**Hand-over after the visit: robot arm for sheet-metal cells**

The customer builds small production cells and sells them through dealers to sheet-metal shops. They need a six-axis industrial robot arm on a floor pedestal, with a flat vacuum gripper, to lift steel blanks off a stack and lay them on a table. Without the gripper, the same arm will carry a welding torch or other tools.

- Volume: 400 a year.
- Reach: 1441 mm from the base axis to the wrist. Payload: 6 kg at the tool flange.
- Blanks: 1 mm steel, 350 to 450 mm square, up to 1.6 kg. A blank must stay held if air or power fails.
- Stack and table are about 800 mm high and may stand opposite each other. A half turn takes 1.5 s at most, even at full stretch with 6 kg.
- Repeatability: ±0.05 mm.
- Tools fit ISO 9409-1-40-4-M6.
- The floor plate stays within 500 mm square, on four M20 anchors. The whole unit weighs under 270 kg.
- The customer's cabinet supplies the arm from 380 V three-phase, 2.7 kVA.
- Indoors, IP30, up to 45 °C.
- Running base, shoulder or elbow into the end of travel at full speed may cost only small, cheap parts.
- The arm must know its position after weeks switched off, and must not lose it during service.
- Dealers' fitters carry hand tools only. They must be able to change worn cables on site.

Works cost should stay under €9,000 without the cabinet. Our shop is a machine builder. Tooling money for the whole arm is €100,000, and two fitters build every unit, so nobody should crimp or solder on the arm.

## Design

**What the flange and the blanks ask of six joints**

I start with the reach. The shoulder axis sits 130 mm in front of the base axis, and the lower arm is 630 mm. The wrist centre lies 670 mm forward of the elbow and 120 mm above it, so 681 mm away. Together that is 1441 mm.

Tables are 800 mm high. With the gripper level, the wrist centre rides 144 mm above the blank, at 944 mm. A 500 mm pedestal under a 460 mm shoulder height puts the shoulder at 960 mm, so almost the full reach is usable at table height.

The shoulder (J2) sees its worst load with the arm level and 6 kg at the flange. With estimated link masses: 9.81 × (15×0.30 + 16×0.65 + 9×1.05 + 2.5×1.33 + 6×1.41) = 354 N m. The elbow (J3) needs about 103 N m by the same sum. For the half turn, 201°/s leaves 0.6 s for a ramp, so 5.8 rad/s². About 55 kg m² at full stretch then needs 320 N m at J1.

The gripper loads the wrist harder than the flange rating does. Its pad sits 248 mm off J6's axis and 397 mm from J5. A 1.6 kg blank and the 1.7 kg gripper put 11.4 N m on J4 and J5 and 6.9 N m on J6.

| Axis | Needed, N m | Rated / peak, N m | Motor | Ratio |
|---|---|---|---|---|
| J1 | 320 | 400 / 980 | 1.5 kW | 104 |
| J2 | 354 | 490 / 1225 | 2 kW | 121 |
| J3 | 103 | 220 / 610 | 750 W | 121 |
| J4 | 11.4 | 26 / 78 | 200 W | 59 |
| J5 | 11.4 | 17 / 39 | 200 W | 60 |
| J6 | 6.9 | 11 / 33 | 100 W | 50 |

The joint speeds of 178 to 602°/s keep every motor near or below 5000 rpm. J1 to J3 get bought cycloidal reducers and the wrist gets strain wave units. Ordinary planetary gearboxes would be cheaper, but their play at 1.4 m rules out ±0.05 mm. The reducers' own bearings carry the joints, helped at J5 by a ball bearing on a stub from the opposite cheek. J1's sees about 420 N m of tilt against 1760, and J4's sees 68 against 258.

**Where the motors sit**

J3's motor could stay at the shoulder and drive through a parallel link. That would take 3.2 kg off the elbow, worth 20 N m of J2's 490. It would also add a rod and its bearings, and it would restrict how far the elbow folds. I put the motor in the elbow.

J1's motor could stand on its axis, but then the cables would have to loop round the outside through 336°. Instead it stands 87 mm off the axis and drives a hollow reducer through 28 and 88 teeth. The cables rise through a 43 mm tube.

J5's motor is 102 mm long and the fork is 88 mm wide inside, so it can't lie on J5's axis between the cheeks. It lies across the forearm 150 mm further back and drives by toothed belt. Its plate is slotted, so sliding the motor tightens the belt.

**Getting wires to the last motor**

J6's motor sits in the wrist, so its wires must cross J5, which swings 250°. Driving J6 by shafts and bevel gears from the forearm would avoid that, but it would bring more backlash. I use two flat cables, 8 × 1.6 mm, wound as a clock spring between a spindle on the wrist and a cassette on the fork. They run from 2.15 to 2.85 turns, so they bend and never twist. They have plugs at both ends, one pair under a screwed cover and one on the motor, so a dealer can change them.

All other leads come with their plugs or lugs on. The conduit is slit and its fittings divide. The 13 mm plugs pass J4's 21 mm tube one after another, before its slit end bushes go in. Nobody crimps anything on the arm.

**Holding a blank**

Several small cups would need a manifold, and one lifted cup would leak for all of them. I use a single foam lip with a 70 mm opening. At 0.8 bar it holds 3848 mm² × 0.08 N/mm² = 308 N, against 16 N of blank. A foam ring of 290 mm steadies the sheet, and a steel finger backs up its overhanging edge. The ejector has a non-return valve against loss of air, and its suction valve is open without current.

**What a crash may cost**

J1 has a 14 mm pin of tough steel that bends against a lug on the base. J2 and J3 have lugs on the lower arm that run in arcs. At each end lie soft aluminium blocks behind a thin pad. J2 brings up to 300 J by estimate. Its blocks present 10 × 20 mm, and at about 120 MPa they push back with 24 kN. At a 90 mm radius that takes 12.5 mm, or 8°. Solid stops would send that energy into the reducer and the castings.

J3 folds to 74°. With a range to 87°, the fork would meet the turret's shoulder just after the pad is touched. With J4 rolled, its belt cover reaches the shoulder at 83° and the breather plug on top of it at 81°. From 74° it is 1° to the pad and 1.5° through it. The softest blocks yield at 18 kN, so 80 J go 4.4 mm into them, or 3.4°, and the fork stops at 80° if the motor no longer pushes. That costs 13° of folding: the wrist stays 301 mm from J2's axis, instead of 158 mm.

**Castings for the money**

There are fourteen castings, so €100,000 leaves about €7,000 for each. That buys a sand pattern but not a die. Sand casting asks for draft, round corners and machined seats, and 400 a year suits it.

Base and turret are ductile iron, which is stiff and cheap where J2 doesn't have to lift it. The castings beyond J2 are A356 aluminium. The lower arm is a hollow box with 7 mm walls and an open cable channel outside it. Its section modulus stays above 50,000 mm³ along the hollow, so J2's peak of 1225 N m gives at most 25 MPa in the plane of swing. Nine M10 screws on a 92 mm circle join it to the reducer. At 30 kN each and a friction of 0.15 they hold 1860 N m.

Most flat pieces are laser-cut, and gears are hobbed and case-hardened. The pedestal is a 250 mm tube welded between two plates, with its top faced after welding.

**Building and servicing it**

The turret goes on the base with J1's reducer in it, then come the J1 and J2 drives and the lower arm. The elbow is built on the bench with its J3 and J4 drives. The forearm is built with the wrist in its fork; J6's drive goes in with its flat cables first. Then the forearm is bolted on. The loom is threaded next, from the base upwards, and the covers close. The finished arm goes on its pedestal and gets the gripper.

A lithium cell keeps the encoders counting. At 0.3 mA, roughly 3.5 Ah lasts over a year. The cell hangs on its own hatch, so the connector panel stays on. It is changed with the cabinet on, while the drives' 5 V feed the encoders.

**Check against the brief**

- Reach 1441 mm: met.
- 6 kg at the flange: met on static torque at every axis. It doesn't hold at the gripper's pad, where 6 kg would put about 29 N m on J5. With this gripper I set the limit at 2 kg.
- Blanks of 1.6 kg: met for lifting, with 308 N of suction. In the half turn, 1.81 m from J1, a blank pulls sideways with 39 N, so the foam needs a friction of 0.13: to be tested on oily steel, and if it slips, the lip must grow.
- Blanks held if air or power fails: missed. The non-return valve only shuts in the vacuum that is there, and how long the foam keeps it is to be tested. As soon as the ejector's vacuum switch sees the vacuum drop, the controller lays the blank down. In a power cut the arm can't do it, and the compressor stops too: people must then stay clear until the blank has come down. The gripper needs a vacuum tank; its size has to be worked out from the leak in that test and from how long the customer wants a blank held.
- 800 mm tables standing opposite each other: met, with the wrist at 944 mm, the shoulder at 960 mm and 336° of turn at J1.
- Half turn in 1.5 s: met by calculation, 320 N m of 400.
- ±0.05 mm: to be tested, and a weak spot. J1's gear pair has 0.16 mm of play at a 66 mm radius, which through 33 to 1 is 0.1 mm at full reach. Points must be approached from one side. If that isn't enough, the gears' centre distance must be made adjustable.
- Tool flange: met, with four M6 on 40 mm, spigot 50 h8 and recess 25 H7. A welding torch fits too, but the run of its cable isn't in the model yet and has to be worked out.
- Floor plate: met, 450 mm square with four 22 mm holes.
- Mass: met, 242 kg estimated.
- 2.7 kVA: to be tested. The motors add up to 4.75 kW, so it can only hold as an average over the cycle. That average must be calculated for the fastest cycle; if it is higher, the customer must be asked for a stronger supply.
- IP30 and 45 °C: to be tested. Servo motors are mostly rated at 40 °C, so the maker must give their torque at 45 °C.
- Crash: to be tested, on J1's pin and at both ends of J2 and J3. By calculation J3's folded end stops the fork at 80°, and it can't touch the shoulder before 81° however J4 is rolled. That degree is worth only 24 J, while the motor, if it still pushes with 610 N m, adds 36 J over 3.4°: J3's range must end earlier, or the drive be shown to cut out in time. J1 brings about 340 J, and how far that bends its pin is still to be calculated. With the lower arm leant far forward, the fork can still meet the turret before J3 reaches its blocks; there the controller must keep them apart.
- Position kept: met for weeks switched off and for a change of cell with the cabinet on. Missed when an encoder's cable is changed: the backup runs in that cable, so the axis must be zeroed again on its notches. The motors need multi-turn encoders that count without a battery, which cost more and must suit the cabinet's drives; whether J6's fits has to be checked, as the wrist leaves only 2 mm behind its motor. The cell then goes, and with it the need to reach into the base of a live arm.
- Hand tools and cable changes: to be tested. The flat cables come out with J6's drive. The motors' other leads share two connector inserts in the base's panel, so a worn one means changing the loom as a whole.
- Cost: not costed. Sand patterns, laser-cut plates, one motor type for J4 and J5, and bought reducers that double as joint bearings serve it. The parts, the core boxes and jigs, and two fitters' hours for 400 a year have to be added up before release.

The new encoders and the vacuum tank are still missing from the model below. Both hold up its release, since going without either could hurt someone.

design.py (build123d, millimetres) builds the pieces and their assembly, and ends with product, the parts list, where each made piece names the folder of its shop programs. Part 1 of 6:

FILE: design.py
"""Six-axis industrial arm, 6 kg payload and 1441 mm reach, on a pedestal and with a flat vacuum gripper.

Every link is drawn in a frame of its own: x forward, y along the pitch axes (-y is the near side), z up.
"""
import math
from functools import cache
from itertools import pairwise
from typing import NamedTuple

from build123d import *


# ---------------------------------------------------------------- axes
SHOULDER_X, SHOULDER_Z = 130, 460  # J2 from J1 and from the mounting face
ARM_L = 630  # J2 to J3
ELBOW_RISE = 120  # J3 to the forearm's axis
WRIST_X = 670  # J3 to the wrist centre
FLANGE_X = 95  # wrist centre to the flange's face
POSE = {"J1": -95.5, "J2": -35.5, "J3": 51.5, "J4": 0, "J5": 43, "J6": 0}  # from zero: arm upright, forearm level, connector box behind
RANGE = {"J1": (-168, 168), "J2": (-89, 150), "J3": (-111, 74), "J4": (-170, 170), "J5": (-125, 125), "J6": (-360, 360)}
SPEED = {"J1": 201, "J2": 178, "J3": 201, "J4": 430, "J5": 430, "J6": 602}
TORQUE = {"J1": (400, 980), "J2": (490, 1225), "J3": (220, 610), "J4": (26, 78), "J5": (17, 39), "J6": (11, 33)}  # rated and peak, N m: what the motor gives through its gearing, or the reducer bears if that is less
OVERRUN = 1  # degrees from the ends of J2's and J3's ranges to their buffers

# ---------------------------------------------------------------- standard sizes
PITCH = {3: 0.5, 4: 0.7, 5: 0.8, 6: 1, 8: 1.25, 10: 1.5, 16: 2}
CLEARANCE = {3: 3.4, 4: 4.5, 5: 5.5, 6: 6.6, 8: 9, 10: 11, 16: 17}
COUNTERBORE = {3: 6.2, 4: 8, 5: 10, 6: 11, 8: 15, 10: 18, 16: 32}
CAP_HEAD = {3: (5.5, 2.5), 4: (7, 3), 5: (8.5, 4), 6: (10, 5), 8: (13, 6), 10: (16, 8), 16: (24, 14)}  # ISO 4762: head, key
BUTTON_HEAD = {3: (5.7, 1.65, 2), 4: (7.6, 2.2, 2.5), 5: (9.5, 2.75, 3), 6: (10.5, 3.3, 4)}  # ISO 7380: head, height, key
KEY = {19: (6, 32, 2.8), 11: (4, 16, 1.8), 8: (3, 12, 1.4)}  # by shaft: width, length, depth in the hub; DIN 6885, but servos and reducers come with a key of 3 on a shaft of 8
WASHER = {8: (16, 8.4, 1.6), 10: (20, 10.5, 2), 16: (30, 17, 3)}  # ISO 7089, 300 HV; the cap screws are class 12.9
CLIP_T, LUG_T, INSERT_L = 1, 0.8, 18  # clips, the earth lug, the sockets' contact inserts
POWER_D, ENCODER_D, INLINE_PLUG = 7, 5.5, (13, 44)  # the leads of J3 to J6, and their plugs
EARTH_BOSS, SERRATED_WASHER = (14, 4, 1.5), (8, 4.3, 0.8)  # diameter, height as cast and what is faced off; DIN 6798 A
LEAD_IN = 0.5
EDGE_BREAK = 0.4  # on the castings' machined edges; the programs cut it, and it isn't drawn
DRAFT = 1.2  # degrees, on what is cast in green sand
PILOT_PLAY, DOWEL_PRESS, DOWEL_PLAY = 0.04, 0.02, 0.03  # off every spigot, off the hole that keeps a dowel, and on one that slips over it
GAP = 0.4  # between the parts of a bought unit
CORD, CORD_GROOVE, MILLED_GROOVE = 2, (2.7, 1.5), 3  # O-rings are squeezed by a quarter
J1_RING, J4_RING, CARRIER_RING, OUTPUT_RING, J6_MOTOR_RING, AIR_RING = 100, 91, 40, 44, 33, 30  # their bores
GASKET_T, DRAIN_PLUG_L = 0.5, 8  # oil-proof gasket paper; DIN 906 M10 x 1
NOTCH_W, NOTCH_DEPTH = 4, 4  # a pair of notches lines up at each axis's zero
STOP_PIN, STOP_OUT, STOP_PLAY = (14, 70), 27, 0.1  # J1's pin is tough, not hard: a crash at full speed bends it, and it is changed
J1_BUFFER = (9, 16, 20)  # polyurethane, on both flanks of the base's lug
STOP_W, STOP_CORNER = 10, 7.5  # J2's and J3's lugs and blocks, and the corners of their arcs
BUFFER_T, CRUSH_T, CRUSH_LAYERS = 2, 10, 2  # the pad takes a touch at teaching speed; a crash upsets the blocks behind it, and they are changed


class Stop(NamedTuple):
    """A lug on the lower arm's hub runs in an arc, with blocks of soft aluminium and a polyurethane pad in each end. lug and block are lengths in degrees."""
    radius: float
    depth: float
    lug: float
    block: float


class Servo(NamedTuple):
    name: str
    frame: float
    length: float
    flange: float
    pilot: float
    pcd: float
    m: int
    shaft: float
    shaft_l: float
    rotor: float
    grams: float


class Cycloidal(NamedTuple):
    """Heights count from the flange's seat toward the carrier's face."""
    name: str
    ratio: int
    flange_d: float
    flange_t: float
    pilot_d: float
    pilot_l: float
    case_h: float
    carrier_d: float
    carrier_h: float
    centre_d: float
    case_pcd: float
    case_n: int
    case_m: int
    carrier_pcd: float
    carrier_m: int
    dowel: float
    grams: tuple  # case, main bearings, carrier, discs, input gear, main seal


class Gear(NamedTuple):
    module: float
    teeth: int
    width: float
    bore: float
    hub_d: float = 0
    hub_l: float = 0


# The blocks yield at 18 to 33 kN. At full speed with 6 kg, rotor and weight counted, J2's take 300 J in 8 degrees and J3's 80 J in 3
J2_STOP, J3_STOP = Stop(90, 27, 40, 29), Stop(75, 22, 36, 20)

J1_MOTOR = Servo("AC servo motor 1.5 kW 400 V, 4.8 N m, 110 frame, shaft seal, 24 V brake 8 N m, 17 bit absolute encoder", 110, 160, 12, 95, 130, 8, 19, 45, 58, 6400)
J2_MOTOR = Servo("AC servo motor 2 kW 400 V, 6.4 N m, 110 frame, shaft seal, 24 V brake 10 N m, 17 bit absolute encoder", 110, 178, 12, 95, 130, 8, 19, 45, 60, 7600)
J3_MOTOR = Servo("AC servo motor 750 W 400 V, 2.4 N m, 80 frame, shaft seal, 24 V brake 3.2 N m, 17 bit absolute encoder", 80, 128, 8, 70, 90, 6, 19, 40, 42, 3200)
J45_MOTOR = Servo("AC servo motor 200 W 400 V, 0.64 N m, 60 frame, shaft seal, 24 V brake 0.64 N m, 17 bit absolute encoder", 60, 102, 6, 50, 70, 4, 11, 25, 26, 1300)
J6_MOTOR = Servo("AC servo motor 100 W 400 V, 0.32 N m, 40 frame, shaft seal, 24 V brake 0.35 N m, 17 bit absolute encoder", 40, 94, 5, 30, 46, 3, 8, 18, 18, 650)
MOTOR_PILOT_L = 3
PLUG_D, PLUG_DROOP, MOTOR_PLUGS = 18, 20, {"J1": [(24, 62), (24, 32)], "J2": [(24, 62), (52, 32)]}  # power and encoder: height and reach
PLUG_THREAD, ANGLED_PLUG = (10, 5), (8, 16)  # the coupling of J3's, J4's and J5's plugs; height and reach of the one under the elbow's side cover
SHAFT_SCREW, DRAW_GRIP = {19: 6, 11: 4, 8: 3}, 10  # the thread in a shaft's end, and what its screw clamps of an input gear
DRAW_SEAL = (11, 6.7, 1)  # a bonded seal under that screw's head shuts the gear's bore against the grease
MOTOR_PARTS = (0.64, 0.82)  # where brake and encoder begin, as shares of the length
J6_SOCKET, J6_SOCKET_AT, J6_PLUG_L = (13, 6, 9), (17.5, 14.5), 11  # the smallest motor's two sockets lie along its cut corners
J1_REDUCER = Cycloidal("hollow cycloidal reducer size 50, 33 to 1, 490 N m, moment 1760 N m, with main seal", 33, 222, 18, 182, 9, 66, 168, 74, 86, 204, 8, 10, 140, 10, 8, (3750, 600, 4150, 3800, 2300, 30))
J2_REDUCER = Cycloidal("cycloidal reducer size 50, 121 to 1, 490 N m, moment 1700 N m, with main seal", 121, 166, 20, 134, 18, 32, 120, 38, 30, 150, 16, 6, 92, 10, 8, (2100, 200, 2250, 1350, 270, 20))
J3_REDUCER = Cycloidal("cycloidal reducer size 25, 121 to 1, 245 N m, moment 780 N m, with main seal", 121, 133, 14, 108, 25, 26, 96, 30, 30, 121, 16, 5, 72, 8, 6, (1150, 180, 1150, 870, 230, 15))
CARRIER_BOLTS, MAIN_SEAL = 9, (4, 5)  # the seal between case and carrier: its height and width
CENTRE_GEAR, J1_PINION = Gear(1.5, 88, 18, 62), Gear(1.5, 28, 18, 19, 34, 20)
J4_GEAR, J4_PINION = Gear(1, 54, 11, 29), Gear(1, 46, 11, 11, 24, 9)
BACKLASH = 0.08
J1_SLEEVE_BORE, J1_SLEEVE_H, CENTRE_GEAR_PCD = 54, 14, 74
INPUT_SEAL, TUBE_SEAL, J4_SEAL = (30, 47, 7), (50, 72, 8), (25, 40, 7)
WAVE_RATIO = 50
J4_FLANGE_D, J4_FLANGE_T, J4_CASE_PCD, J4_BODY_D, J4_BODY_L = 115, 9, 102, 90, 27.5  # hollow strain wave unit 25
J4_OUT_D, J4_OUT_H, J4_OUT_PCD, J4_SHAFT_L, J4_BORE, J4_SHAFT_D, J4_IN_D, J4_IN_PCD, J4_PILOT_L = 76, 21, 57, 55.5, 29, 35, 42, 35.5, 3
J5_FLANGE_D, J5_FLANGE_T, J5_CASE_PCD, J5_BODY_D, J5_OUT_D, J5_OUT_PCD, J5_SHAFT_D = 70, 10, 63, 56, 44, 30, 8  # flat strain wave unit 20
J5_CUP_D, J5_SPIGOT, J5_BACK, J5_NOSE, J5_BEARING = 50, (18, 4), (54, 15), (28, 22), (19, 6)  # its input shaft runs in two bearings 698
J6_FLANGE_D, J6_FLANGE_T, J6_CASE_PCD, J6_PILOT_D, J6_PILOT_L, J6_OUT_D, J6_OUT_H, J6_OUT_BORE = 79, 8, 72.5, 58, 8, 66, 18, 40  # hat type 17
BELT_PITCH, BELT_W, BELT_TEETH, BELT_BACK, BELT_LAND = 3, 9, 133, 0.8, 0.38  # HTD 3M
BELT_TOOTH = [(0.35, 1.15), (0.65, 0.94), (0.88, 0.55), (1.1, 0)]
PULLEY_TEETH, PULLEY_HUB, PULLEY_FACE, PULLEY_RIM = (30, 36), (22, 7.5), 10.3, 1.2
WRIST_BEARING, BEARING_PRESS = (30, 42, 7), 0.01

# ---------------------------------------------------------------- pedestal
PEDESTAL_H = 500
PEDESTAL_D, PEDESTAL_WALL, PEDESTAL_TOP, PEDESTAL_T = 250, 8, 348, 20
PEDESTAL_SEAT = PEDESTAL_T - 1.5  # the top plate, faced after welding
PEDESTAL_CHAMFER = 1  # round both plates; a smaller one wouldn't clean up a plasma-cut edge
PEDESTAL_FOOT, ANCHOR_PITCH, ANCHOR_D, PEDESTAL_VENT = 450, 390, 22, 120

# ---------------------------------------------------------------- base, with z = 0 on the mounting face
FOOT, FOOT_T, FOOT_PITCH, SPOT_FACE = 332, 21, 290, 2
FOOT_DOWELS, FOOT_PIN = [(-120, 152), (120, 152)], (12, 28, 12)  # a round pin and a diamond one: diameter, length and what is pressed into the pedestal
DRUM_D, DRUM_H = 315, 152
DRUM_WALL, DECK_Z, DECK_TOP, DECK_BOSS_D, DECK_BOSS_Z = 14, 60, 84, 196, 56
HARNESS_D, HARNESS_CLIP, HARNESS_REACH, BUNDLE_D = 36, -124, 25, 24  # all cables, clipped just inside the window, where a key reaches; those that go on to the elbow
DRAIN_D, DRAIN_PCD = 8, 240  # let condensate off the deck
J1_OUTLET, J1_OUTLET_Z, J1_PLUG_Y = (-12, 33), 70, 120  # old grease leaves under the reducer, by a stepped drilling to the drum's far side
TUBE_D, TUBE_BORE, TUBE_SEAT, TUBE_COLLAR, TUBE_TOP = 50, 43, 52, 55, 205
BOX_W, BOX_H, BOX_Z, BOX_BACK, BOX_FRONT, PANEL_T = 182, 116, 61, -168, -259, 4
BOX_WALL, BOX_FLOOR, BOX_WINDOW, BOX_WINDOW_Z, BOX_BOLTS = 5, 8, (100, 44), -24, (130, 80)
PANEL_SCREWS = (168, 102)
LUG_W, LUG_Z, LUG_Y, STOP_R = 20, (121, 146), -180, 171
HOOD_BEVEL, HOOD_PEGS = 10, 44
HOOD_X, HOOD_Z, HOOD, SOCKET_FLANGE, SOCKET_SCREWS, SOCKET_CUT = (-57, -5), -3, (43, 73, 58), (45, 93, 4), (32, 83), (35, 60)  # heavy-duty size 10B
UNIONS = [(30, 33), (50, 33), (70, 33), (70, 13), (70, -11)]  # spare air ports; the hoses behind them are left out
BLANK_AT, USER_AT, SMALL_FLANGE, SMALL_SCREWS, SMALL_CUT = (42, 5), (50, -37), 30, 22, 20
BOARD, BOARD_HOLES, BOARD_Z, STANDOFF_H = (92, 44, 1.6), (84, 36), 25, 10
BOARD_R, BOARD_INLET, BOARD_OUTLET = 2, (38, 4), (0, -10)  # its corners and its two headers
BATTERY, BATTERY_AT, BATTERY_CLIP, EARTH_AT = (17, 50), (-6, -4), 16, (-70, -20)
HATCH, HATCH_Y, HATCH_WAY, HATCH_SCREWS, HATCH_SEAT = (56, 86, 4), -208, (44, 64), 74, 3  # in the box's left wall; it carries the cell, which is changed with the panel on

# ---------------------------------------------------------------- turret, with z = 0 on the mounting face
SKIRT_D, SKIRT_Z, SKIRT_TOP = 320, 154, 189
TOWER_NEAR, TOWER_FAR, TOWER_R = -105, -30, 107
TOWER_BACK = [(8, 492, 200), (-52, 448, 70), (-104, 333, 12), (-158, 330, 12), (-172, 282, 30), (-172, 192, 10)]
TOWER_FRONT = [(-110, 186, 10), (156, 186, 10), (176, 218, 20), (178, 356, 70)]
TOWER_POCKETS = [([(20, 490, 10), (32, 411, 6), (-80, 354, 7), (-46, 441, 60)], 22, 8),
                 ([(133, 353, 7), (168, 361, 7), (161, 313, 7), (133, 316, 7)], 18, 3),
                 ([(133, 304, 6), (161, 301, 6), (161, 222, 12), (146, 203, 3.5), (146, 256, 12), (133, 274, 12)], 14, 2)]  # outline, depth, draft
TOWER_ROOM = [(-132, 207, 12), (100, 207, 12), (100, 262, 12), (-8, 278, 20), (-46, 306, 20), (-132, 304, 12)]
TOWER_WALL, TOWER_WINDOW, TOWER_RIBS, RIB_T = 14, (84, 70), [(104, 372, 112), (-92, 322, 120)], 14
RIB_WINDOW = (-16, 28, 218, 258, 14)  # the motors' leads pass here
TOWER_RECESS, TOWER_RECESS_DEPTH = [(-76, 322, 8), (-38, 322, 20), (0, 294, 20), (88, 282, 8), (88, 372, 8), (36, 404, 30), (22, 484, 10), (-44, 436, 40)], 36
TOWER_CORE, TOWER_CORE_DEPTH = [(116, 203, 8), (163, 203, 14), (165, 356, 8), (116, 356, 8)], 44
GEAR_BOSS_D, GEAR_BOSS_Z, GEAR_ROOM_D, GEAR_ROOM_Z, PINION_ROOM_D, J1_MOTOR_Z = 186, 207, 142, 190, 52, 215
GREASE_WALL = 6  # between the pinion's room and the hollow of the skirt
J1_GREASE = [(62, 18), (-62, 18)]
NOSE = [(140, 160), (165, 160), (179, 180, 4), (194, 204, 6), (212, 204, 4), (212, 221, 4), (120, 221)]
STOP_BOSS, STOP_SCREW_Z, POCKET_HOLES = (152, 182, 36, 49), 164, [(-9, 429), (-3, 445)]  # from and to, width, height
LEAD_CLIPS, LEAD_CLIP_Y, LEAD_CLIP = [(-70, 252), (70, 252)], -16, (16, 14)  # hold the J1 and J2 motors' leads: bore and reach
NOSE_W, EYES, EYE_TURNS = 32, [(197, 0, 223), (-130, -70, 335)], (-40, 0)
J2_SEAT_Y, J2_GREASE, J2_GREASE_Y = -72, [(0, 570), (33, 568)], -47
PAD_Y, COVER_T, JUNCTION_Y, LID_T = -112, 6, -183, 2
COVER = [(-163, 197, 6), (121, 197, 8), (136, 211, 8), (136, 252, 10), (112, 281, 10), (6, 295, 20), (-32, 323, 10), (-156, 323, 6), (-166, 276, 20)]
COVER_SCREWS = [(-150, 314), (-13, 301), (111, 267), (111, 207), (-154, 205)]
JUNCTION = [(-138, 199, 10), (-29, 199, 8), (-20, 209, 8), (-20, 291, 12), (-44, 319, 12), (-134, 319, 10), (-164, 273, 14), (-164, 236, 14)]
LID_SCREWS = [(-131, 309), (-30, 289), (-33, 209), (-149, 229)]
JUNCTION_PLUG, GLAND_AT, GLAND_BOSS = (-90, -152), (-156, 226), (30, 10)
GLAND_THREAD = 15  # the long kind, which lines the boss
WEDGE_X, WEDGE_Y, WEDGE_Z, WEDGE_TOP, WEDGE_LEAN, WEDGE_SPLAY = (-6, 80), -192, 199, (38, -156, 264), 14, 30
SHELL_WALL = 5
CONDUIT_D, CONDUIT_PLATE, CONDUIT_SCREWS, CONDUIT_M, FITTING = 31.5, (56, 64, 4), (42, 50), 32, (41, 26)

# ---------------------------------------------------------------- lower arm, from J2
# z along the arm, rear and front in x, outer and inner side in y
ARM_ROWS = [(10, -68, 68, -151, -109), (62, -65, 67, -160, -109), (108, -62, 65, -187, -109), (190, -65, 65, -187, -109), (245, -61, 65, -187, -108), (317, -47, 65, -187, -99),
            (387, -36, 65, -187, -88), (440, -34, 65, -187, -81), (490, -42, 68, -153, -77), (550, -55, 72, -121, -76), (600, -62, 70, -101, -76), (625, -64, 66, -99, -76)]
CHANNEL_ROWS = [(30, -48, 50, -151), (68, -50, 53, -151), (108, -50, 53, -146), (190, -53, 53, -146), (245, -49, 53, -146), (317, -35, 53, -146),
                (387, -24, 53, -146), (440, -22, 53, -140), (490, -30, 56, -122), (550, -43, 60, -105), (582, -46, 58, -104)]
ARM_WALL, ARM_CORE, ARM_VENTS, ARM_VENT_D = 7, (118, 470), [(-4, 180), (-4, 330), (15, 425)], 34
ARM_LID_Y = -183
ARM_LID = [(-61, 107, 5), (64, 107, 5), (64, 443, 5), (-33, 443, 5), (-35, 387, 300), (-62, 240, 300), (-64, 190, 300)]
ARM_LID_SCREWS = [(-56, 119), (59, 119), (59, 428), (-28, 428)]
ARM_CLIPS, CLIP_REACH, ARM_EARTH = [(-14, 180), (-14, 330)], 22, (36, 215)
ARM_PAD = (-112, 345, 16, 34)
SHOULDER_HUB = [(0, -107), (97, -107), (97, -119, 3), (87, -122, 4), (85, -138, 2), (82, -140, 1), (80, -155, 4), (0, -155)]
ELBOW_HUB = [(0, -70), (82, -70), (82, -80, 3), (78, -83, 3), (76, -103, 4), (0, -103)]
SHOULDER_CAP, ELBOW_CAP, CAP_T = (136, 124, 4, -148), (120, 108, 3, -98), 2  # diameter, screw circle, screws, seat
RAIL_ENDS = 16  # how far the channel's rails stand over the hubs, where the caps' seats cut them
SHOULDER_WELL, ELBOW_WELL = (113, -134), (94, -86)  # room for the bolts' heads
SUMP, PLUG_BOSS = (24, 5), (28, 2.5)  # in the middle of each hub: where the old grease gathers, and what carries its plug

# ---------------------------------------------------------------- elbow, from J3
ELBOW_NEAR, ELBOW_FAR, ELBOW_R, ELBOW_FLANGE_R, ELBOW_FLANGE_T = -68, 105, 92, 101, 16
ELBOW_REAR, ELBOW_FRONT, ELBOW_CHIN = -83, 168, 54
SEAM_REAR_Z, SEAM_ANGLE = 88, 21
ELBOW_RING_R, ELBOW_HOLES, ELBOW_PLUGS = 94, (0, -30, -90, -120), (60, -60, -150)
ELBOW_WALL, ELBOW_FRONT_WALL, ELBOW_RIM, ELBOW_HATCH_D = 7, 16, 16, 152
J3_SEAT_Y, J3_MOTOR_Y, J3_GREASE_Y = -43, 8, -10
ELBOW_PORT, ELBOW_PAD_Y = (139, 113), -72
TOP_COVER_L, TOP_COVER_H, TOP_COVER_T, TOP_HUMP, TOP_CROWN, TOP_SCREWS = 264, 41, 6, (14, 250), (40, 172), ((7, 257), (-46, 78))
SIDE_COVER_H, SIDE_COVER_PCD, COVER_WALL = 40, 170, 4

# ---------------------------------------------------------------- forearm, with x from J3 and z = 0 on its own axis
CASE_T, NECK_D, NECK_X, RING_D, RING_X, RING_PCD = 8, 138, 188, 136, 219, 126
CASE_REAR, CASE_LOBE_R, CASE_COLLAR, J4_PLATE_T = 140, 42, (154, 52), 8
CASE_EAR, CASE_EAR_SCREW = (-80, -24, 18, 14), (-74, 12)  # its edge, from and to in z, thickness
J4_PORTS = [(77, -10), (77, 10)]  # grease goes in at one and purges at the other, which then takes the relief plug
CASE_BOLTS, CASE_DOWELS = [(y, z) for y in (-58, 59, 94) for z in (-52, 50)], [(-46, -60), (96, 34)]
J4_PLATE_SCREWS, J4_PLATE_DOWELS = [(-24, 27), (-24, -27), (50, 36), (50, -36)], [(-36, 0), (86, 0)]
GEAR_ROOM = (31, 27)  # round J4's gear and its pinion
HUB_D, HUB_SPIGOT, GUARD, GUARD_COLLAR, GUARD_X = 112, (70, 4), (25, 21), (32, 3), 126
FOREARM_X, FOREARM_D, FOREARM_FLANGE_X, FOREARM_PCD, FOREARM_RIB, NECK_BORE = 220, 126, 246, 100, 15, 58
FOREARM_SEAT_X = FOREARM_FLANGE_X - 1.5  # the bolts' seats, faced in the cast pockets' floors
SEAT_CUTTER, SEAT_PATH = (56, 5, 12), (71.5, 15)  # the T-slot cutter that faces them: diameter, width and neck; the radius and the angle of its arc
NECK_BUSH, NECK_BUSH_X = (60, 15, 12), 318  # squeezed into the bore, it grips the four leads where their twist ends
NECK_ROWS = [(240, 62.5, 62), (262, 61, 59), (290, 59, 54), (320, 57, 48), (365, 53, 42)]  # x, half width, half height
FORK_R, FORK_REAR, FORK_Y, SLOT_X, SLOT_Y = 45, 358, 60, 586, 44
FORK_WALL, FORK_WINDOW, J5_BOSS = 7, 32, (37, 34)
J5_BOSS_FILLET = 5  # it ties the reducer's seat to the cheek, behind the recess
BRIDGE_X, BRIDGE_Y, BRIDGE_W, PLUG_Z, PLUG_REACH = 430, -54, 24, 10, 12  # across the near window; it carries J6's two plugs
J5_SEAT_Y, J5_OUT_Y, J5_MOTOR_Y, J5_PLATE, J5_PLATE_SCREWS, J5_PLATE_SLIDE, PULLEY_Y = 46, 31.5, 56, (108, 66, 4), (88, 44), 8, 61
TRUNNION_FLOAT = 0.08  # off its pilot, so that the bearing centres it before its screws are tightened
TRUNNION_FLANGE, TRUNNION_PCD, TRUNNION_PILOT, TRUNNION_BORE, TRUNNION_Y = (62, 3.5), 53, 44, 24, -52
# J6's two flat cables cross J5 as a clock spring, which winds from 2 to 3 turns between a spindle on the wrist and a cassette under the near cover
FLAT_CABLE, SPIRAL_TURNS = (8, 1.6), 2.5  # at J5's zero
CASSETTE_R, CASSETTE_H, CASSETTE_WALL, CASSETTE_EARS, EAR_D = 27, 9.5, 1.5, [(-36, -20), (-40, 8)], 11  # radius and height inside
SPINDLE, SPINDLE_FLANGE, SPINDLE_WINDOW, SPINDLE_DOG, PRINT_PLAY = (23, 19), 2, (10, 33), (18.9, 4), 0.5  # outside and bore; its window's width and lag; its dogs' radius and length
SPINDLE_BUSH, SPINDLE_BUSH_Y = (19.5, 3, 12), -55  # squeezed into the spindle, its slot grips both cables on the wrist's side
FLAT_CLIP, FLAT_CLIP_AT = (8, 10), (-70, 15)  # grips them on the forearm's side: bore and reach
FORK_COVER_H, FORK_COVER_T, FORK_HUMP, FORK_SCREW_R, FORK_SCREW_ROW = 18, 5, (38, 33), 40, 5
BELT_COVER_H = 34

# ---------------------------------------------------------------- wrist, from its centre, and flange, from its face
WRIST_SIDE = [(-57, -26, 11), (0, -33, 60), (24, -33, 14), (42, -39), (42, 39), (24, 33, 14), (0, 33, 60), (-57, 26, 11)]
WRIST_Y, WRIST_BOSS_D, WRIST_BOSS_Y, WRIST_FLANGE, WRIST_FLANGE_X = 30, 54, (-40, 33), (82, 27), (40, 52)
WRIST_ROOM, WRIST_ROOM_X = (-25, 22, 22), -52
J5_OUT_PLACES, J5_WASHER = 10, (8, 4.3, 1)  # a dowel and nine screws on hardened washers: they hold 85 N m by friction alone
WRIST_NOTCH_Z = -8  # one notch in the wrist serves J5 and J6
FLANGE_RING, FLANGE_RING_PCD, FLANGE_RING_N, FLANGE_HUB = (68, 8), 60, 16, 52
FLANGE_SPIGOT, FLANGE_PCD, FLANGE_BORE, FLANGE_DOWEL = (50, 8), 40, (25, 6), (6, 7)  # ISO 9409-1-40-4-M6

# ---------------------------------------------------------------- gripper, from the flange's centre, with x along its bar
BRACKET_ANGLE, ADAPTER, ADAPTER_RECESS = 30, (76, 66, 12), 2
GUSSET_T, GUSSET_PEAK, GUSSET_TIP, GUSSET_SCREWS = 12, 38, (107, 6), (0, 18)
GUSSET_DOWELS, TOOL_SINK = (-11, 31), 6
BAR_Z, BAR_X, BAR_W, BAR_T, BAR_SCREWS, BAR_SIDE_SCREW = -27, (-24, 356), 30, 12, (46, 88), -13
OUTRIGGER_X, OUTRIGGER_W, OUTRIGGER_SCREWS, FINGER_SCREWS = (204, 464), 25, (222, 256), (430, 455)
FINGER_T, FINGER_W, FINGER_DROP, FINGER_ANGLE = 2, 20, 31, 68  # its tip stays 1.7 above a sheet that is held
BLOCK_X, BLOCK, BLOCK_Z, BLOCK_SCREWS, AIR_INLET = 322, (80, 50, 22), -33, 26, (-17, -14)
DISC_D, DISC_T, DISC_PCD, AIRWAY = 300, 3, 22, 6
LIP, REST_RING, FOAM_T = (100, 70), (290, 270), 4  # 0.8 bar within the lip holds 300 N and squeezes it by a third
TIE_MOUNT, TIE_MOUNT_AT, SMALL_TIE = (20, 12, 4), (576, 24), (2.5, 0.9)  # stuck on the near cover; the small ties' width and thickness
HOSE_D, TIE_X, HOSE_ON_MOUNT = 6, 603, (-78, 42)
HOSE_BOW, HOSE_COUPLERS = -250, [(188, 69, 60), (207, 24, 66)]  # the couplers' x, z and slope
VALVE, VALVE_AT, VALVE_SCREWS = (64, 22, 26), (104, -44), 44  # on the elbow's top cover

ORANGE, BLACK = "#d5502b paint", "#1d1d1f paint"


# ================================================================ drawing aids
UP, DOWN = (Align.CENTER, Align.CENTER, Align.MIN), (Align.CENTER, Align.CENTER, Align.MAX)


def top(z, x=0, y=0):
    return Plane((x, y, z), (1, 0, 0), (0, 0, 1))


def under(z, x=0, y=0):
    return Plane((x, y, z), (1, 0, 0), (0, 0, -1))


def near(y, x=0, z=0):
    """Looks toward -y; its sketches are drawn in x and z."""
    return Plane((x, y, z), (1, 0, 0), (0, -1, 0))


def far(y, x=0, z=0):
    return Plane((x, y, z), (1, 0, 0), (0, 1, 0))


def front(x, y=0, z=0):
    """Looks toward +x; its sketches are drawn in y and z."""
    return Plane((x, y, z), (0, 1, 0), (1, 0, 0))


def rear(x, y=0, z=0):
    return Plane((x, y, z), (0, 1, 0), (-1, 0, 0))


def flipped(spots):
    """The same spots, for the plane that looks the other way."""
    return [(u, -v) for u, v in spots]


def polar(r, angle):
    return r * math.cos(math.radians(angle)), r * math.sin(math.radians(angle))


def ring(pcd, n, start=0):
    return [polar(pcd / 2, start + 360 * k / n) for k in range(n)]


def corners(w, h, at=(0, 0)):
    return [(at[0] + a * w / 2, at[1] + b * h / 2) for a, b in ((1, 1), (-1, 1), (-1, -1), (1, -1))]


def oblong(x0, x1, y0, y1, r):
    return [(x0, y0, r), (x1, y0, r), (x1, y1, r), (x0, y1, r)]


def rounded(points):
    """A face within corners (x, y) or (x, y, radius)."""
    ends = []
    for before, here, after in zip(points[-1:] + points[:-1], points, points[1:] + points[:1]):
        p = Vector(*here[:2])
        if len(here) < 3:
            ends.append((p, None, p))
            continue
        a, b = (Vector(*before[:2]) - p).normalized(), (Vector(*after[:2]) - p).normalized()
        half = math.radians(a.get_angle(b)) / 2
        leg = here[2] / math.tan(half)
        ends.append((p + a * leg, p + (a + b).normalized() * (here[2] / math.sin(half) - here[2]), p + b * leg))
    edges = []
    for (start, middle, end), (following, _, _) in zip(ends, ends[1:] + ends[:1]):
        edges += [Edge.make_three_point_arc(start, middle, end)] if middle is not None else []
        edges += [Edge.make_line(end, following)] if (following - end).length > 1e-6 else []
    face = Face(Wire(edges))
    return face if face.normal_at().Z > 0 else -face


def inset(points, by):
    """The corners of the same outline, drawn further in."""
    turn = math.copysign(1, sum(a[0] * b[1] - a[1] * b[0] for a, b in zip(points, points[1:] + points[:1])))
    moved = []
    for before, here, after in zip(points[-1:] + points[:-1], points, points[1:] + points[:1]):
        p = Vector(*here[:2])
        a, b = (p - Vector(*before[:2])).normalized(), (Vector(*after[:2]) - p).normalized()
        p += Vector(-a.Y - b.Y, a.X + b.X) * (turn * by / (1 + a.dot(b)))
        moved.append((p.X, p.Y, *[max(r - math.copysign(1, turn * a.cross(b).Z) * by, 1.5) for r in here[2:]]))
    return moved


def prism(plane, outline, height, draft=0, edge=0, foot=0):
    """An outline drawn out from a plane: draft is how far its sides come in, edge the radius at its far end, foot that at the plane."""
    with BuildPart() as part:
        if draft:
            loft([plane * rounded(outline), plane.offset(height) * rounded(inset(outline, draft))], ruled=True)
        else:
            extrude(plane * rounded(outline), height, dir=plane.z_dir)
        for radius, end in ((edge, height), (foot, 0)):
            if radius:
                fillet([e for e in part.edges() if all(abs(plane.to_local_coords(e @ t).Z - end) < 1e-4 for t in (0, 0.5, 1))], radius)
    return part.part


def drafted(height):
    """How far a drafted wall comes in over its height."""
    return height * math.tan(math.radians(DRAFT))


def turned(section, plane=Plane.XY):
    """A section of (radius, height) or (radius, height, corner radius), turned about a plane's normal."""
    return Solid.revolve(plane * (Plane.XZ * rounded(section)), 360, Axis(plane.origin, plane.z_dir))


def rod(plane, d, length):
    return Solid.make_cylinder(d / 2, length, plane)


def between(rows, at):
    """The row at a place among the given ones, on curves that never overshoot them."""
    rates = [[(v - u) / (b[0] - a[0]) for u, v in zip(a, b)] for a, b in pairwise(rows)]
    slopes = [rates[0], *([2 * p * q / (p + q) if p * q > 0 else 0 for p, q in zip(a, b)] for a, b in pairwise(rates)), rates[-1]]
    k = max(i for i, row in enumerate(rows[:-1]) if row[0] <= at + 1e-9)
    h = rows[k + 1][0] - rows[k][0]
    t = (at - rows[k][0]) / h
    return [(1 + 2 * t) * (1 - t) ** 2 * a + t * (1 - t) ** 2 * h * p + t * t * (3 - 2 * t) * b + t * t * (t - 1) * h * q for a, b, p, q in zip(rows[k], rows[k + 1], slopes[k], slopes[k + 1])]


def steps(start, end, count):
    return [start + (end - start) * k / (count - 1) for k in range(count)]


# ================================================================ machined features: the pieces are drawn from them, and the programs cut them
class Bore(NamedTuple):
    """A round recess at the origin of a plane that looks out of the metal. A seat is H7 and has a lead-in, unless it is only there to be probed.

    An island, of a diameter and a height, is left standing on its floor.
    """
    name: str
    face: Plane
    d: float
    depth: float
    seat: bool = False
    probed: bool = False
    island: tuple = ()

    def tools(self):
        r, c = self.d / 2, LEAD_IN
        mouth = [(r, -c), (r + c, 0)] if self.seat and not self.probed else [(r, 0)]
        middle = [(0, -self.depth)]
        if self.island:
            d, h = self.island
            middle = [(0, h - self.depth), (d / 2, h - self.depth), (d / 2, -self.depth)]
        return [turned([(0, 0), *middle, (r, -self.depth), *mouth], self.face)]


class Pocket(NamedTuple):
    name: str
    face: Plane
    outline: Face
    depth: float

    def tools(self):
        return [Solid.extrude(self.face * self.outline, self.face.z_dir * -self.depth)]


class Groove(NamedTuple):
    """For an O-ring that seals a flat joint."""
    name: str
    face: Plane
    bore: float

    def tools(self):
        r, w, deep = (self.bore + CORD) / 2, MILLED_GROOVE / 2, CORD_GROOVE[1]
        return [turned([(r - w, 0), (r - w, -deep), (r + w, -deep), (r + w, 0)], self.face)]


class Notch(NamedTuple):
    """A zero mark, a weep slot or a keyway. It starts at the origin of a plane that looks out of the metal, and runs out over an edge along the plane's x."""
    name: str
    face: Plane
    length: float
    depth: float = NOTCH_DEPTH

    def tools(self):
        r = NOTCH_W / 2
        return [prism(self.face, oblong(-r, self.length + r, -r, r, r), -self.depth)]


class BackSeats(NamedTuple):
    """For screws' heads on a flange's far side, where no drill reaches. A T-slot cutter goes in round the flange's rim, and swings through a short arc at each of the angles."""
    name: str
    face: Plane
    angles: list

    def arcs(self):
        radius, swing = SEAT_PATH
        return [[polar(radius, angle + side * swing / 2) for side in (-1, 0, 1)] for angle in self.angles]

    def tools(self):
        d, width, _ = SEAT_CUTTER
        with BuildSketch() as swept:
            for arc in self.arcs():
                SlotArc(Edge.make_three_point_arc(*arc), d)
        return [Solid.extrude(self.face * patch, self.face.z_dir * width) for patch in swept.faces()]


class Lug(NamedTuple):
    """It stands on a machined face, and is milled all round."""
    name: str
    face: Plane
    outline: Face
    height: float

    def solid(self):
        return Solid.extrude(self.face * self.outline, self.face.z_dir * self.height)


class Holes(NamedTuple):
    """Like holes. depth is that of the full diameter; kind is drill, tap or ream; sink is the depth of a counterbore sink_d across."""
    name: str
    face: Plane
    spots: list
    d: float
    depth: float
    kind: str = "drill"
    through: bool = True
    pitch: float = 0
    sink: float = 0
    sink_d: float = 0
    drilled: float = 0
    point: int = 140

    @property
    def drill_d(self):
        d = self.d - {"drill": 0, "tap": self.pitch, "ream": 0.2}[self.kind]
        return round(d + 0.01, 1) if d <= 13 else round(2 * d) / 2

    @property
    def drill_depth(self):
        return self.drilled or self.depth + (0 if self.through else {"drill": 0, "tap": 3 * self.pitch, "ream": 1}[self.kind])

    def tools(self):
        r, core, deep = self.d / 2, self.drill_d / 2, self.drill_depth
        wall = [(r, -self.depth)] + ([(core, -self.depth), (core, -deep)] if deep > self.depth else [])
        floor = [(0, -deep if self.through else -deep - core / math.tan(math.radians(self.point / 2)))]
        mouth = [(self.sink_d / 2, 0), (self.sink_d / 2, -self.sink), (r, -self.sink)] if self.sink else [(r, 0)]
        tool = turned([(0, 0), *mouth, *wall, *floor])
        return [self.face.location * Pos(u, v) * tool for u, v in self.spots]


class Fit(NamedTuple):
    """A turned diameter that is held to limits, at a height on the piece's axis. size is how far it may lie under and over d."""
    name: str
    z: float
    d: float
    size: tuple
    ra: float = 1.6

    @property
    def skin(self):
        return 0, self.d / 2, self.z

    @property
    def label(self):
        """Its name without the grade."""
        return self.name.partition(",")[0]


def tapped(name, face, spots, m, depth, through=False, pitch=None, drilled=0):
    return Holes(name, face, spots, m, depth, "tap", through, pitch or PITCH[m], drilled=drilled)


def cleared(name, face, spots, m, depth, sink=0):
    return Holes(name, face, spots, CLEARANCE[m], depth, sink=sink, sink_d=COUNTERBORE[m])


def reamed(name, face, spots, d, depth, through=False):
    return Holes(name, face, spots, d, depth, "ream", through)


def pinned(name, face, spots, d, depth):
    """Reamed small, to grip a dowel."""
    return Holes(name, face, spots, d - DOWEL_PRESS, depth, "ream", False)


def drain(name, face, depth, point=140):
    """A grease outlet, for a taper plug."""
    return tapped(name, face, [(0, 0)], 10, DRAIN_PLUG_L + 5, pitch=1, drilled=depth)._replace(point=point)


def earth_boss(floor):
    """Stands on a cast floor."""
    return rod(floor.offset(-1), EARTH_BOSS[0], EARTH_BOSS[1] + 1)


def earth_seat(floor):
    """Faced, and masked against the paint."""
    return Bore("earth's seat", floor.offset(EARTH_BOSS[1]), EARTH_BOSS[0] + 1, EARTH_BOSS[2])


def machine(*features):
    """Takes the features out of the part that is being built."""
    for feature in features:
        add(feature.tools(), mode=Mode.SUBTRACT)


def blend(radius):
    """Fillets the corners in which the last feature meets the rest of a casting."""
    fillet(edges(Select.NEW), radius)


def threads(*patterns, male=False):
    """The threads of a bought part, for the product's list."""
    return [{"male": male, "d": h.d, "pitch": h.pitch, "from": tuple(h.face.from_local_coords((u, v, 0))), "to": tuple(h.face.from_local_coords((u, v, -h.depth)))} for h in patterns for u, v in h.spots]


def sector(inner, outer, first, last, corner=0):
    """Part of a ring, between two angles from upright."""
    angles = 90 - first, 90 - (first + last) / 2, 90 - last
    with BuildSketch() as arc:
        with BuildLine():
            rims = [ThreePointArc(*[polar(r, a) for a in angles]) for r in (inner, outer)]
            Line(rims[0] @ 0, rims[1] @ 0)
            Line(rims[0] @ 1, rims[1] @ 1)
        make_face()
        if corner:
            fillet(arc.vertices(), corner)
    face = arc.sketch.face()
    return face if face.normal_at().Z > 0 else -face


def buffer_angle(stop):
    return math.degrees(BUFFER_T / stop.radius)


def stop_ends(stop, first, last):
    """Where the arc ends, for a lug whose middle goes from first to last."""
    beyond = OVERRUN + stop.lug / 2 + buffer_angle(stop) + stop.block
    return first - beyond, last + beyond


def stop_arc(stop, first, last):
    """It opens inward, to the reducer's recess."""
    return sector(stop.radius - STOP_CORNER - 6, stop.radius + STOP_CORNER, first, last, STOP_CORNER)


def stop_lug(name, stop, face, angle):
    return Lug(name, face, sector(stop.radius - STOP_W / 2, stop.radius + STOP_W / 2, angle - stop.lug / 2, angle + stop.lug / 2, 2), stop.depth)


def make_crush_block(stop):
    """One layer, for the end of an arc that begins upright. Its outer corner follows the arc's, and it has room to swell by a half."""
    with BuildPart() as block:
        extrude(sector(stop.radius - STOP_W / 2, stop.radius + STOP_W / 2, 0, stop.block), CRUSH_T)
        extrude(stop_arc(stop, 0, 90), CRUSH_T, mode=Mode.INTERSECT)
    return block.part


def tooth_outline(gear):
    """Involute teeth of 20 degrees, with one tooth on +x."""
    m, n, angle = gear.module, gear.teeth, math.radians(20)
    pitch = m * n / 2
    base, root, tip = pitch * math.cos(angle), pitch - 1.25 * m, pitch + m
    involute = lambda a: math.tan(a) - a
    half = lambda r: math.degrees((math.pi * m / 2 - BACKLASH) / (2 * pitch) + involute(angle) - involute(math.acos(min(base / r, 1))))
    low = max(base, root + 0.3 * m)
    edges = []
    for k in range(n):
        at, following = 360 * k / n, 360 * (k + 1) / n
        foot = half(low) + math.degrees(0.15 * m / root)
        rise, fall = ([polar(r, at + side * half(r)) for r in steps(low, tip, 3)] for side in (-1, 1))
        edges += [Edge.make_line(polar(root, at - foot), rise[0]), Edge.make_three_point_arc(*rise), Edge.make_line(rise[2], fall[2]),
                  Edge.make_three_point_arc(*fall[::-1]), Edge.make_line(fall[0], polar(root, at + foot)), Edge.make_line(polar(root, at + foot), polar(root, following - foot))]
    return Face(Wire(edges))


def centres(gear, pinion):
    return gear.module * (gear.teeth + pinion.teeth) / 2


def plate(outline, thickness, *holes):
    """A flat piece on z = 0."""
    with BuildPart() as part:
        extrude(outline, thickness, dir=(0, 0, 1))
        machine(*holes)
    return part.part


def disc(d):
    return Face(Wire.make_circle(d / 2))


def panel(w, h, r):
    return rounded(oblong(-w / 2, w / 2, -h / 2, h / 2, r))


# ================================================================ pedestal
FOOT_BOLTS = corners(FOOT_PITCH, FOOT_PITCH)
COLUMN_L = PEDESTAL_H - PEDESTAL_T - PEDESTAL_SEAT
PEDESTAL_THREADS = tapped("robot's bolts", top(PEDESTAL_SEAT), FOOT_BOLTS, 16, PEDESTAL_SEAT, through=True)
PEDESTAL_PINS = pinned("robot's pins", top(PEDESTAL_SEAT), FOOT_DOWELS, FOOT_PIN[0], FOOT_PIN[2])
ANCHOR_HOLES = Holes("floor anchors", top(PEDESTAL_T), corners(ANCHOR_PITCH, ANCHOR_PITCH), ANCHOR_D, PEDESTAL_T)


def chamfered(blank):
    """One of the pedestal's plates, with its outline broken on both sides."""
    with BuildPart() as part:
        add(blank)
        chamfer([edge for side in part.faces().filter_by(Plane.XY).sort_by(SortBy.AREA)[-2:] for edge in side.outer_wire().edges()], PEDESTAL_CHAMFER)
    return part.part


def pedestal_foot_blank():
    return plate(panel(PEDESTAL_FOOT, PEDESTAL_FOOT, 30), PEDESTAL_T, ANCHOR_HOLES)


def make_pedestal_foot():
    return chamfered(pedestal_foot_blank())


def make_pedestal_tube():
    with BuildPart() as tube:
        with BuildSketch():
            Circle(PEDESTAL_D / 2)
            Circle(PEDESTAL_D / 2 - PEDESTAL_WALL, mode=Mode.SUBTRACT)
        extrude(amount=COLUMN_L)
    return tube.part


def pedestal_top_blank():
    return plate(panel(PEDESTAL_TOP, PEDESTAL_TOP, 4), PEDESTAL_SEAT, Bore("vent", top(PEDESTAL_SEAT), PEDESTAL_VENT, PEDESTAL_SEAT), PEDESTAL_THREADS, PEDESTAL_PINS)


def make_pedestal_top():
    return chamfered(pedestal_top_blank())


# ================================================================ base
def case_bolts(unit):
    return ring(unit.case_pcd, unit.case_n, 180 / unit.case_n)


def carrier_bolts(unit):
    return ring(unit.carrier_pcd, CARRIER_BOLTS)


def carrier_dowel(unit):
    return [polar(unit.carrier_pcd / 2, 180)]


J1_CARRIER_Z = SKIRT_Z - J1_REDUCER.carrier_h
DRAINS = ring(DRAIN_PCD, 4, 45)

BASE_CUTS = {
    "under": [cleared("J1 carrier bolts", under(DECK_BOSS_Z), carrier_bolts(J1_REDUCER), J1_REDUCER.carrier_m, J1_CARRIER_Z - DECK_BOSS_Z),
              cleared("foot bolts", under(0), FOOT_BOLTS, 16, FOOT_T), reamed("foot dowels", under(0), flipped(FOOT_DOWELS), FOOT_PIN[0] + DOWEL_PLAY, FOOT_T, through=True),
              tapped("harness clip", under(DECK_Z), flipped([(-HARNESS_REACH, HARNESS_CLIP)]), 5, 9)],
    "top": [Bore("J1 carrier's seat", top(DECK_TOP), J1_REDUCER.carrier_d, DECK_TOP - J1_CARRIER_Z, seat=True),
            Bore("cable tube's seat", top(J1_CARRIER_Z), TUBE_SEAT, J1_CARRIER_Z - DECK_BOSS_Z, seat=True),
            pinned("J1 dowel", top(J1_CARRIER_Z), carrier_dowel(J1_REDUCER), J1_REDUCER.dowel, 12), Groove("carrier's O-ring", top(J1_CARRIER_Z), J1_RING),
            *[Bore("washer's seat", top(FOOT_T, *spot), COUNTERBORE[16], SPOT_FACE) for spot in FOOT_BOLTS],
            Holes("grease outlet", top(J1_CARRIER_Z), [J1_OUTLET], DRAIN_D, J1_CARRIER_Z - J1_OUTLET_Z, through=False), Notch("J1 zero", Plane((0, LUG_Y + 16, LUG_Z[1]), (0, -1, 0), (0, 0, 1)), 20)],
    "jig": [Holes("drains", top(DECK_TOP - 4), DRAINS, DRAIN_D, DECK_TOP - 4 - DECK_Z),
            Holes("J1 drain's mouth", far(DRUM_D / 2, J1_OUTLET[0], J1_OUTLET_Z), [(0, 0)], 13, DRUM_D / 2 - J1_PLUG_Y, through=False, point=118),
            drain("J1 drain", far(J1_PLUG_Y, J1_OUTLET[0], J1_OUTLET_Z), J1_PLUG_Y - J1_OUTLET[1], 118)],
    "box": [tapped("connector box", near(BOX_BACK, 0, BOX_Z), corners(*BOX_BOLTS), 6, 14)]}
BOX_OUTLINE = oblong(-BOX_W / 2, BOX_W / 2, -BOX_H / 2, BOX_H / 2, 7)
BOX_WAY = oblong(-BOX_WINDOW[0] / 2, BOX_WINDOW[0] / 2, BOX_WINDOW_Z - BOX_WINDOW[1] / 2, BOX_WINDOW_Z + BOX_WINDOW[1] / 2, 10)


@cache
def base_casting():
    r, bore = DRUM_D / 2, DRUM_D / 2 - DRUM_WALL
    with BuildPart() as base:
        add(prism(Plane.XY, oblong(-FOOT / 2, FOOT / 2, -FOOT / 2, FOOT / 2, 12), FOOT_T, edge=3))
        add(turned([(0, 1), (r + 5, 1), (r + 5, FOOT_T), (r, FOOT_T, 4.5), (r, DRUM_H), (0, DRUM_H)]))
        add(prism(near(BOX_BACK, 0, BOX_Z), BOX_OUTLINE, -60))
        add(prism(near(-bore, 0, 0), oblong(-LUG_W / 2, LUG_W / 2, *LUG_Z, 2), -bore - LUG_Y, edge=1.5))  # J1's stop
        blend(3)
        add(turned([(0, -1), (bore, -1), (bore - drafted(DECK_Z), DECK_Z, 10), (DECK_BOSS_D / 2 + 6, DECK_Z, 4), (DECK_BOSS_D / 2, DECK_BOSS_Z), (0, DECK_BOSS_Z)]), mode=Mode.SUBTRACT)
        add(turned([(0, DECK_TOP), (DECK_BOSS_D / 2, DECK_TOP), (DECK_BOSS_D / 2 + 6, DECK_TOP - 4, 4), (bore - drafted(DRUM_H - DECK_TOP), DECK_TOP - 4, 10), (bore, DRUM_H + 1), (0, DRUM_H + 1)]), mode=Mode.SUBTRACT)
        add(prism(near(BOX_BACK, 0, BOX_Z), BOX_WAY, -56), mode=Mode.SUBTRACT)
        add(rod(near(r - 4, J1_OUTLET[0], J1_OUTLET_Z), 25, r - DECK_BOSS_D / 2))  # carries the drain
    return base.part


def make_base():
    with BuildPart() as base:
        add(base_casting())
        for side in BASE_CUTS.values():
            machine(*side)
    return base.part


BOX_IN = BOX_BACK - BOX_FLOOR
BOARD_SPOTS = corners(*BOARD_HOLES, (0, BOARD_Z))
BOX_SIDE = rear(-BOX_W / 2 - 2, HATCH_Y, BOX_Z)
HATCH_SPOTS = [(0, side * HATCH_SCREWS / 2) for side in (1, -1)]
HATCH_WALL = BOX_WALL + 2 - HATCH_SEAT
BOX_EARTH = near(BOX_IN, EARTH_AT[0], BOX_Z + EARTH_AT[1])
EARTH_H = EARTH_BOSS[1] - EARTH_BOSS[2]
BOX_CUTS = {
    "back": [cleared("base", far(BOX_BACK, 0, BOX_Z), corners(*BOX_BOLTS), 6, BOX_FLOOR),
             tapped("board's standoffs", far(BOX_BACK, 0, BOX_Z), flipped(BOARD_SPOTS), 3, BOX_FLOOR, through=True)],
    "side": [Pocket("hatch's seat", BOX_SIDE, panel(HATCH[0] + 2, HATCH[1] + 2, 9), HATCH_SEAT), Pocket("hatch's opening", BOX_SIDE.offset(-HATCH_SEAT), panel(*HATCH_WAY, 8), HATCH_WALL + 1),
             tapped("hatch", BOX_SIDE.offset(-HATCH_SEAT), HATCH_SPOTS, 4, HATCH_WALL, through=True)],
    "front": [earth_seat(BOX_EARTH), tapped("panel", near(BOX_FRONT, 0, BOX_Z), corners(*PANEL_SCREWS), 5, 10)],
    "jig": [tapped("earth", far(BOX_BACK, 0, BOX_Z), flipped([EARTH_AT]), 4, BOX_FLOOR + EARTH_H, through=True)]}


@cache
def connector_box_casting():
    w, h, boss = BOX_W / 2 - BOX_WALL, BOX_H / 2 - BOX_WALL, 9
    quarter = [(w, h - boss, 3), (w - boss, h - boss, 5), (w - boss, h, 3)]
    room = [(a * u, b * v, r) for a, b in ((1, 1), (-1, 1), (-1, -1), (1, -1)) for u, v, r in quarter[::a * b]]
    with BuildPart() as box:
        add(prism(near(BOX_FRONT, 0, BOX_Z), BOX_OUTLINE, BOX_FRONT - BOX_BACK, draft=-drafted(BOX_BACK - BOX_FRONT)))
        add(prism(near(BOX_IN, 0, BOX_Z), room, BOX_IN - BOX_FRONT, foot=2.5), mode=Mode.SUBTRACT)
        add(prism(near(BOX_BACK, 0, BOX_Z), inset(BOX_WAY, 3), BOX_FLOOR), mode=Mode.SUBTRACT)
        add(earth_boss(BOX_EARTH))
    return box.part


def make_connector_box():
    with BuildPart() as box:
        add(connector_box_casting())
        for side in BOX_CUTS.values():
            machine(*side)
    return box.part


CLIP_THREAD = tapped("battery's clip", top(HATCH[2]), [(BATTERY_AT[0] + BATTERY_CLIP, BATTERY_AT[1])], 4, HATCH[2], through=True)


def make_battery_hatch():  # its upper face looks into the box
    return plate(panel(*HATCH[:2], 8), HATCH[2], cleared("screws", top(HATCH[2]), HATCH_SPOTS, 4, HATCH[2]), CLIP_THREAD)


HOOD_SPOTS = [(x, HOOD_Z) for x in HOOD_X]
SOCKET_SPOTS = [spot for at in HOOD_SPOTS for spot in corners(*SOCKET_SCREWS, at)]
BLANK_SPOTS, USER_SPOTS = (corners(SMALL_SCREWS, SMALL_SCREWS, at) for at in (BLANK_AT, USER_AT))
PANEL_THREADS = [tapped("sockets", top(PANEL_T), SOCKET_SPOTS, 4, PANEL_T, through=True), tapped("small flanges", top(PANEL_T), BLANK_SPOTS + USER_SPOTS, 3, PANEL_T, through=True),
                 tapped("air unions", top(PANEL_T), UNIONS, 10, PANEL_T, through=True, pitch=1)]


def panel_blank():
    with BuildPart() as sheet:
        with BuildSketch():
            add(rounded(BOX_OUTLINE))
            with Locations(*HOOD_SPOTS):
                RectangleRounded(*SOCKET_CUT, 2, mode=Mode.SUBTRACT)
            with Locations(BLANK_AT, USER_AT):
                Circle(SMALL_CUT / 2, mode=Mode.SUBTRACT)
            with Locations(*corners(*PANEL_SCREWS)):
                Circle(CLEARANCE[5] / 2, mode=Mode.SUBTRACT)
        extrude(amount=PANEL_T)
    return sheet.part


def make_connector_panel():
    with BuildPart() as sheet:
        add(panel_blank())
        machine(*PANEL_THREADS)
    return sheet.part


def make_blanking_plate():
    return plate(panel(SMALL_FLANGE, SMALL_FLANGE, 2), LID_T, cleared("screws", top(LID_T), corners(SMALL_SCREWS, SMALL_SCREWS), 3, LID_T))


def make_battery_board():
    return plate(panel(*BOARD[:2], BOARD_R), BOARD[2], Holes("standoffs", top(BOARD[2]), corners(*BOARD_HOLES), 3.2, BOARD[2]))


TUBE_L = TUBE_TOP - DECK_BOSS_Z
TUBE_PRESS = 0.07
TUBE_SECTION = [(TUBE_BORE / 2, -4), (TUBE_COLLAR / 2, -4), (TUBE_COLLAR / 2, 0), ((TUBE_SEAT + TUBE_PRESS) / 2, 0), ((TUBE_SEAT + TUBE_PRESS) / 2, 20), (TUBE_D / 2, 23),
                (TUBE_D / 2, TUBE_L - 3), (TUBE_D / 2 - 1, TUBE_L), (TUBE_BORE / 2, TUBE_L)]
TUBE_FITS = [Fit("press fit, 52 s7", 10, TUBE_SEAT + TUBE_PRESS, (-0.017, 0.013)), Fit("lip seal's track, 50 h9", GEAR_ROOM_Z - DECK_BOSS_Z + 4, TUBE_D, (-0.062, 0), 0.8)]


def make_j1_cable_tube():
    with BuildPart() as tube:
        revolve(Plane.XZ * rounded(TUBE_SECTION), Axis.Z)
    return tube.part


# ================================================================ gears, with their teeth on z = 0
def gear_section(gear, recess=None):
    """The turned blank. recess: diameter and depth of a seat in its upper face."""
    r, tip, c = gear.bore / 2, gear.module * (gear.teeth / 2 + 1), LEAD_IN
    height = gear.width + gear.hub_l
    hub = [(gear.hub_d / 2, gear.width), (gear.hub_d / 2, height - c), (gear.hub_d / 2 - c, height)] if gear.hub_l else []
    inside = [(recess[0] / 2 + c, height), (recess[0] / 2, height - c), (recess[0] / 2, height - recess[1]), (r, height - recess[1])] if recess else [(r + c, height), (r, height - c)]
    return [(r, c), (r + c, 0), (tip, 0), (tip, gear.width), *hub, *inside]


def spur_gear(gear, *holes, recess=None):
    with BuildPart() as wheel:
        revolve(Plane.XZ * rounded(gear_section(gear._replace(module=gear.module * 1.01), recess)), Axis.Z)
        extrude(tooth_outline(gear), gear.width + gear.hub_l, dir=(0, 0, 1), mode=Mode.INTERSECT)
        if gear.hub_l:
            width, _, depth = KEY[gear.bore]
            Box(gear.bore / 2 + depth, width, gear.width + gear.hub_l, align=(Align.MIN, Align.CENTER, Align.MIN), mode=Mode.SUBTRACT)
        machine(*holes)
    return wheel.part


def set_screw_hole(gear):
    return tapped("set screw on the key", front(gear.hub_d / 2, 0, gear.width + gear.hub_l / 2), [(0, 0)], 4, (gear.hub_d - gear.bore) / 2, through=True)


CENTRE_GEAR_HOLES = cleared("reducer's input", top(CENTRE_GEAR.width), ring(CENTRE_GEAR_PCD, 6), 4, CENTRE_GEAR.width, sink=5)
J4_GEAR_RECESS = (J4_IN_D + PILOT_PLAY, 3)
J4_GEAR_HOLES = cleared("reducer's input", under(0), ring(J4_IN_PCD, 6), 3, J4_GEAR.width - J4_GEAR_RECESS[1])
J1_SET_SCREW, J4_SET_SCREW = set_screw_hole(J1_PINION), set_screw_hole(J4_PINION)


def make_centre_gear():
    return spur_gear(CENTRE_GEAR, CENTRE_GEAR_HOLES)


def make_j1_pinion():
    return spur_gear(J1_PINION, J1_SET_SCREW)


def make_j4_gear():
    return spur_gear(J4_GEAR, J4_GEAR_HOLES, recess=J4_GEAR_RECESS)


def make_j4_pinion():
    return spur_gear(J4_PINION, J4_SET_SCREW)


# ================================================================ turret
J1_OFFSET = centres(CENTRE_GEAR, J1_PINION)


def motor_bolts(motor):
    return ring(motor.pcd, 4, 45)


def shoulder(side, y):
    return side(y, SHOULDER_X, SHOULDER_Z)


def reducer_seat(unit, face, seat, back):
    """Recess, pilot, grease room and threads for a cycloidal reducer's case. face gives a plane for each y."""
    floor = seat + unit.pilot_l + 1
    return [Bore("reducer's recess", face(back[0]), unit.flange_d + 2, seat - back[0]), Bore("reducer's pilot", face(seat), unit.pilot_d, unit.pilot_l + 1, seat=True),
            Bore("grease room", face(floor), unit.carrier_d - 20, back[1] - floor), tapped("reducer's case", face(seat), case_bolts(unit), unit.case_m, 2 * unit.case_m + 3)]


def motor_seat(motor, face, wall):
    """Pilot, seal seat and threads for a motor that drives through a lip seal. The input gear's way is bored with them, and the reducer's side is set up on it.

    What passes the seal runs off by a slot under the motor's flange.
    """
    pilot, seal = MOTOR_PILOT_L + 0.5, INPUT_SEAL[2] + 0.5
    weep = Plane(face.origin - (0, 0, motor.pilot / 2 - 2), (0, 0, -1), face.z_dir)
    return [Bore("motor's pilot", face, motor.pilot, pilot, seat=True), Bore("lip seal's seat", face.offset(-pilot), INPUT_SEAL[1], seal, seat=True),
            Bore("input gear's way", face.offset(-pilot - seal), INPUT_SEAL[1] - 8, wall - pilot - seal, seat=True, probed=True), tapped("motor", face, motor_bolts(motor), motor.m, 1.5 * motor.m + 3),
            Notch("weep slot", weep, (motor.frame - motor.pilot) / 2 + 8, pilot)]


J2_MOTOR_Y, J2_WALL = TOWER_FAR + 2, 14
J1_PILOT_TOP = SKIRT_Z + J1_REDUCER.pilot_l + 2
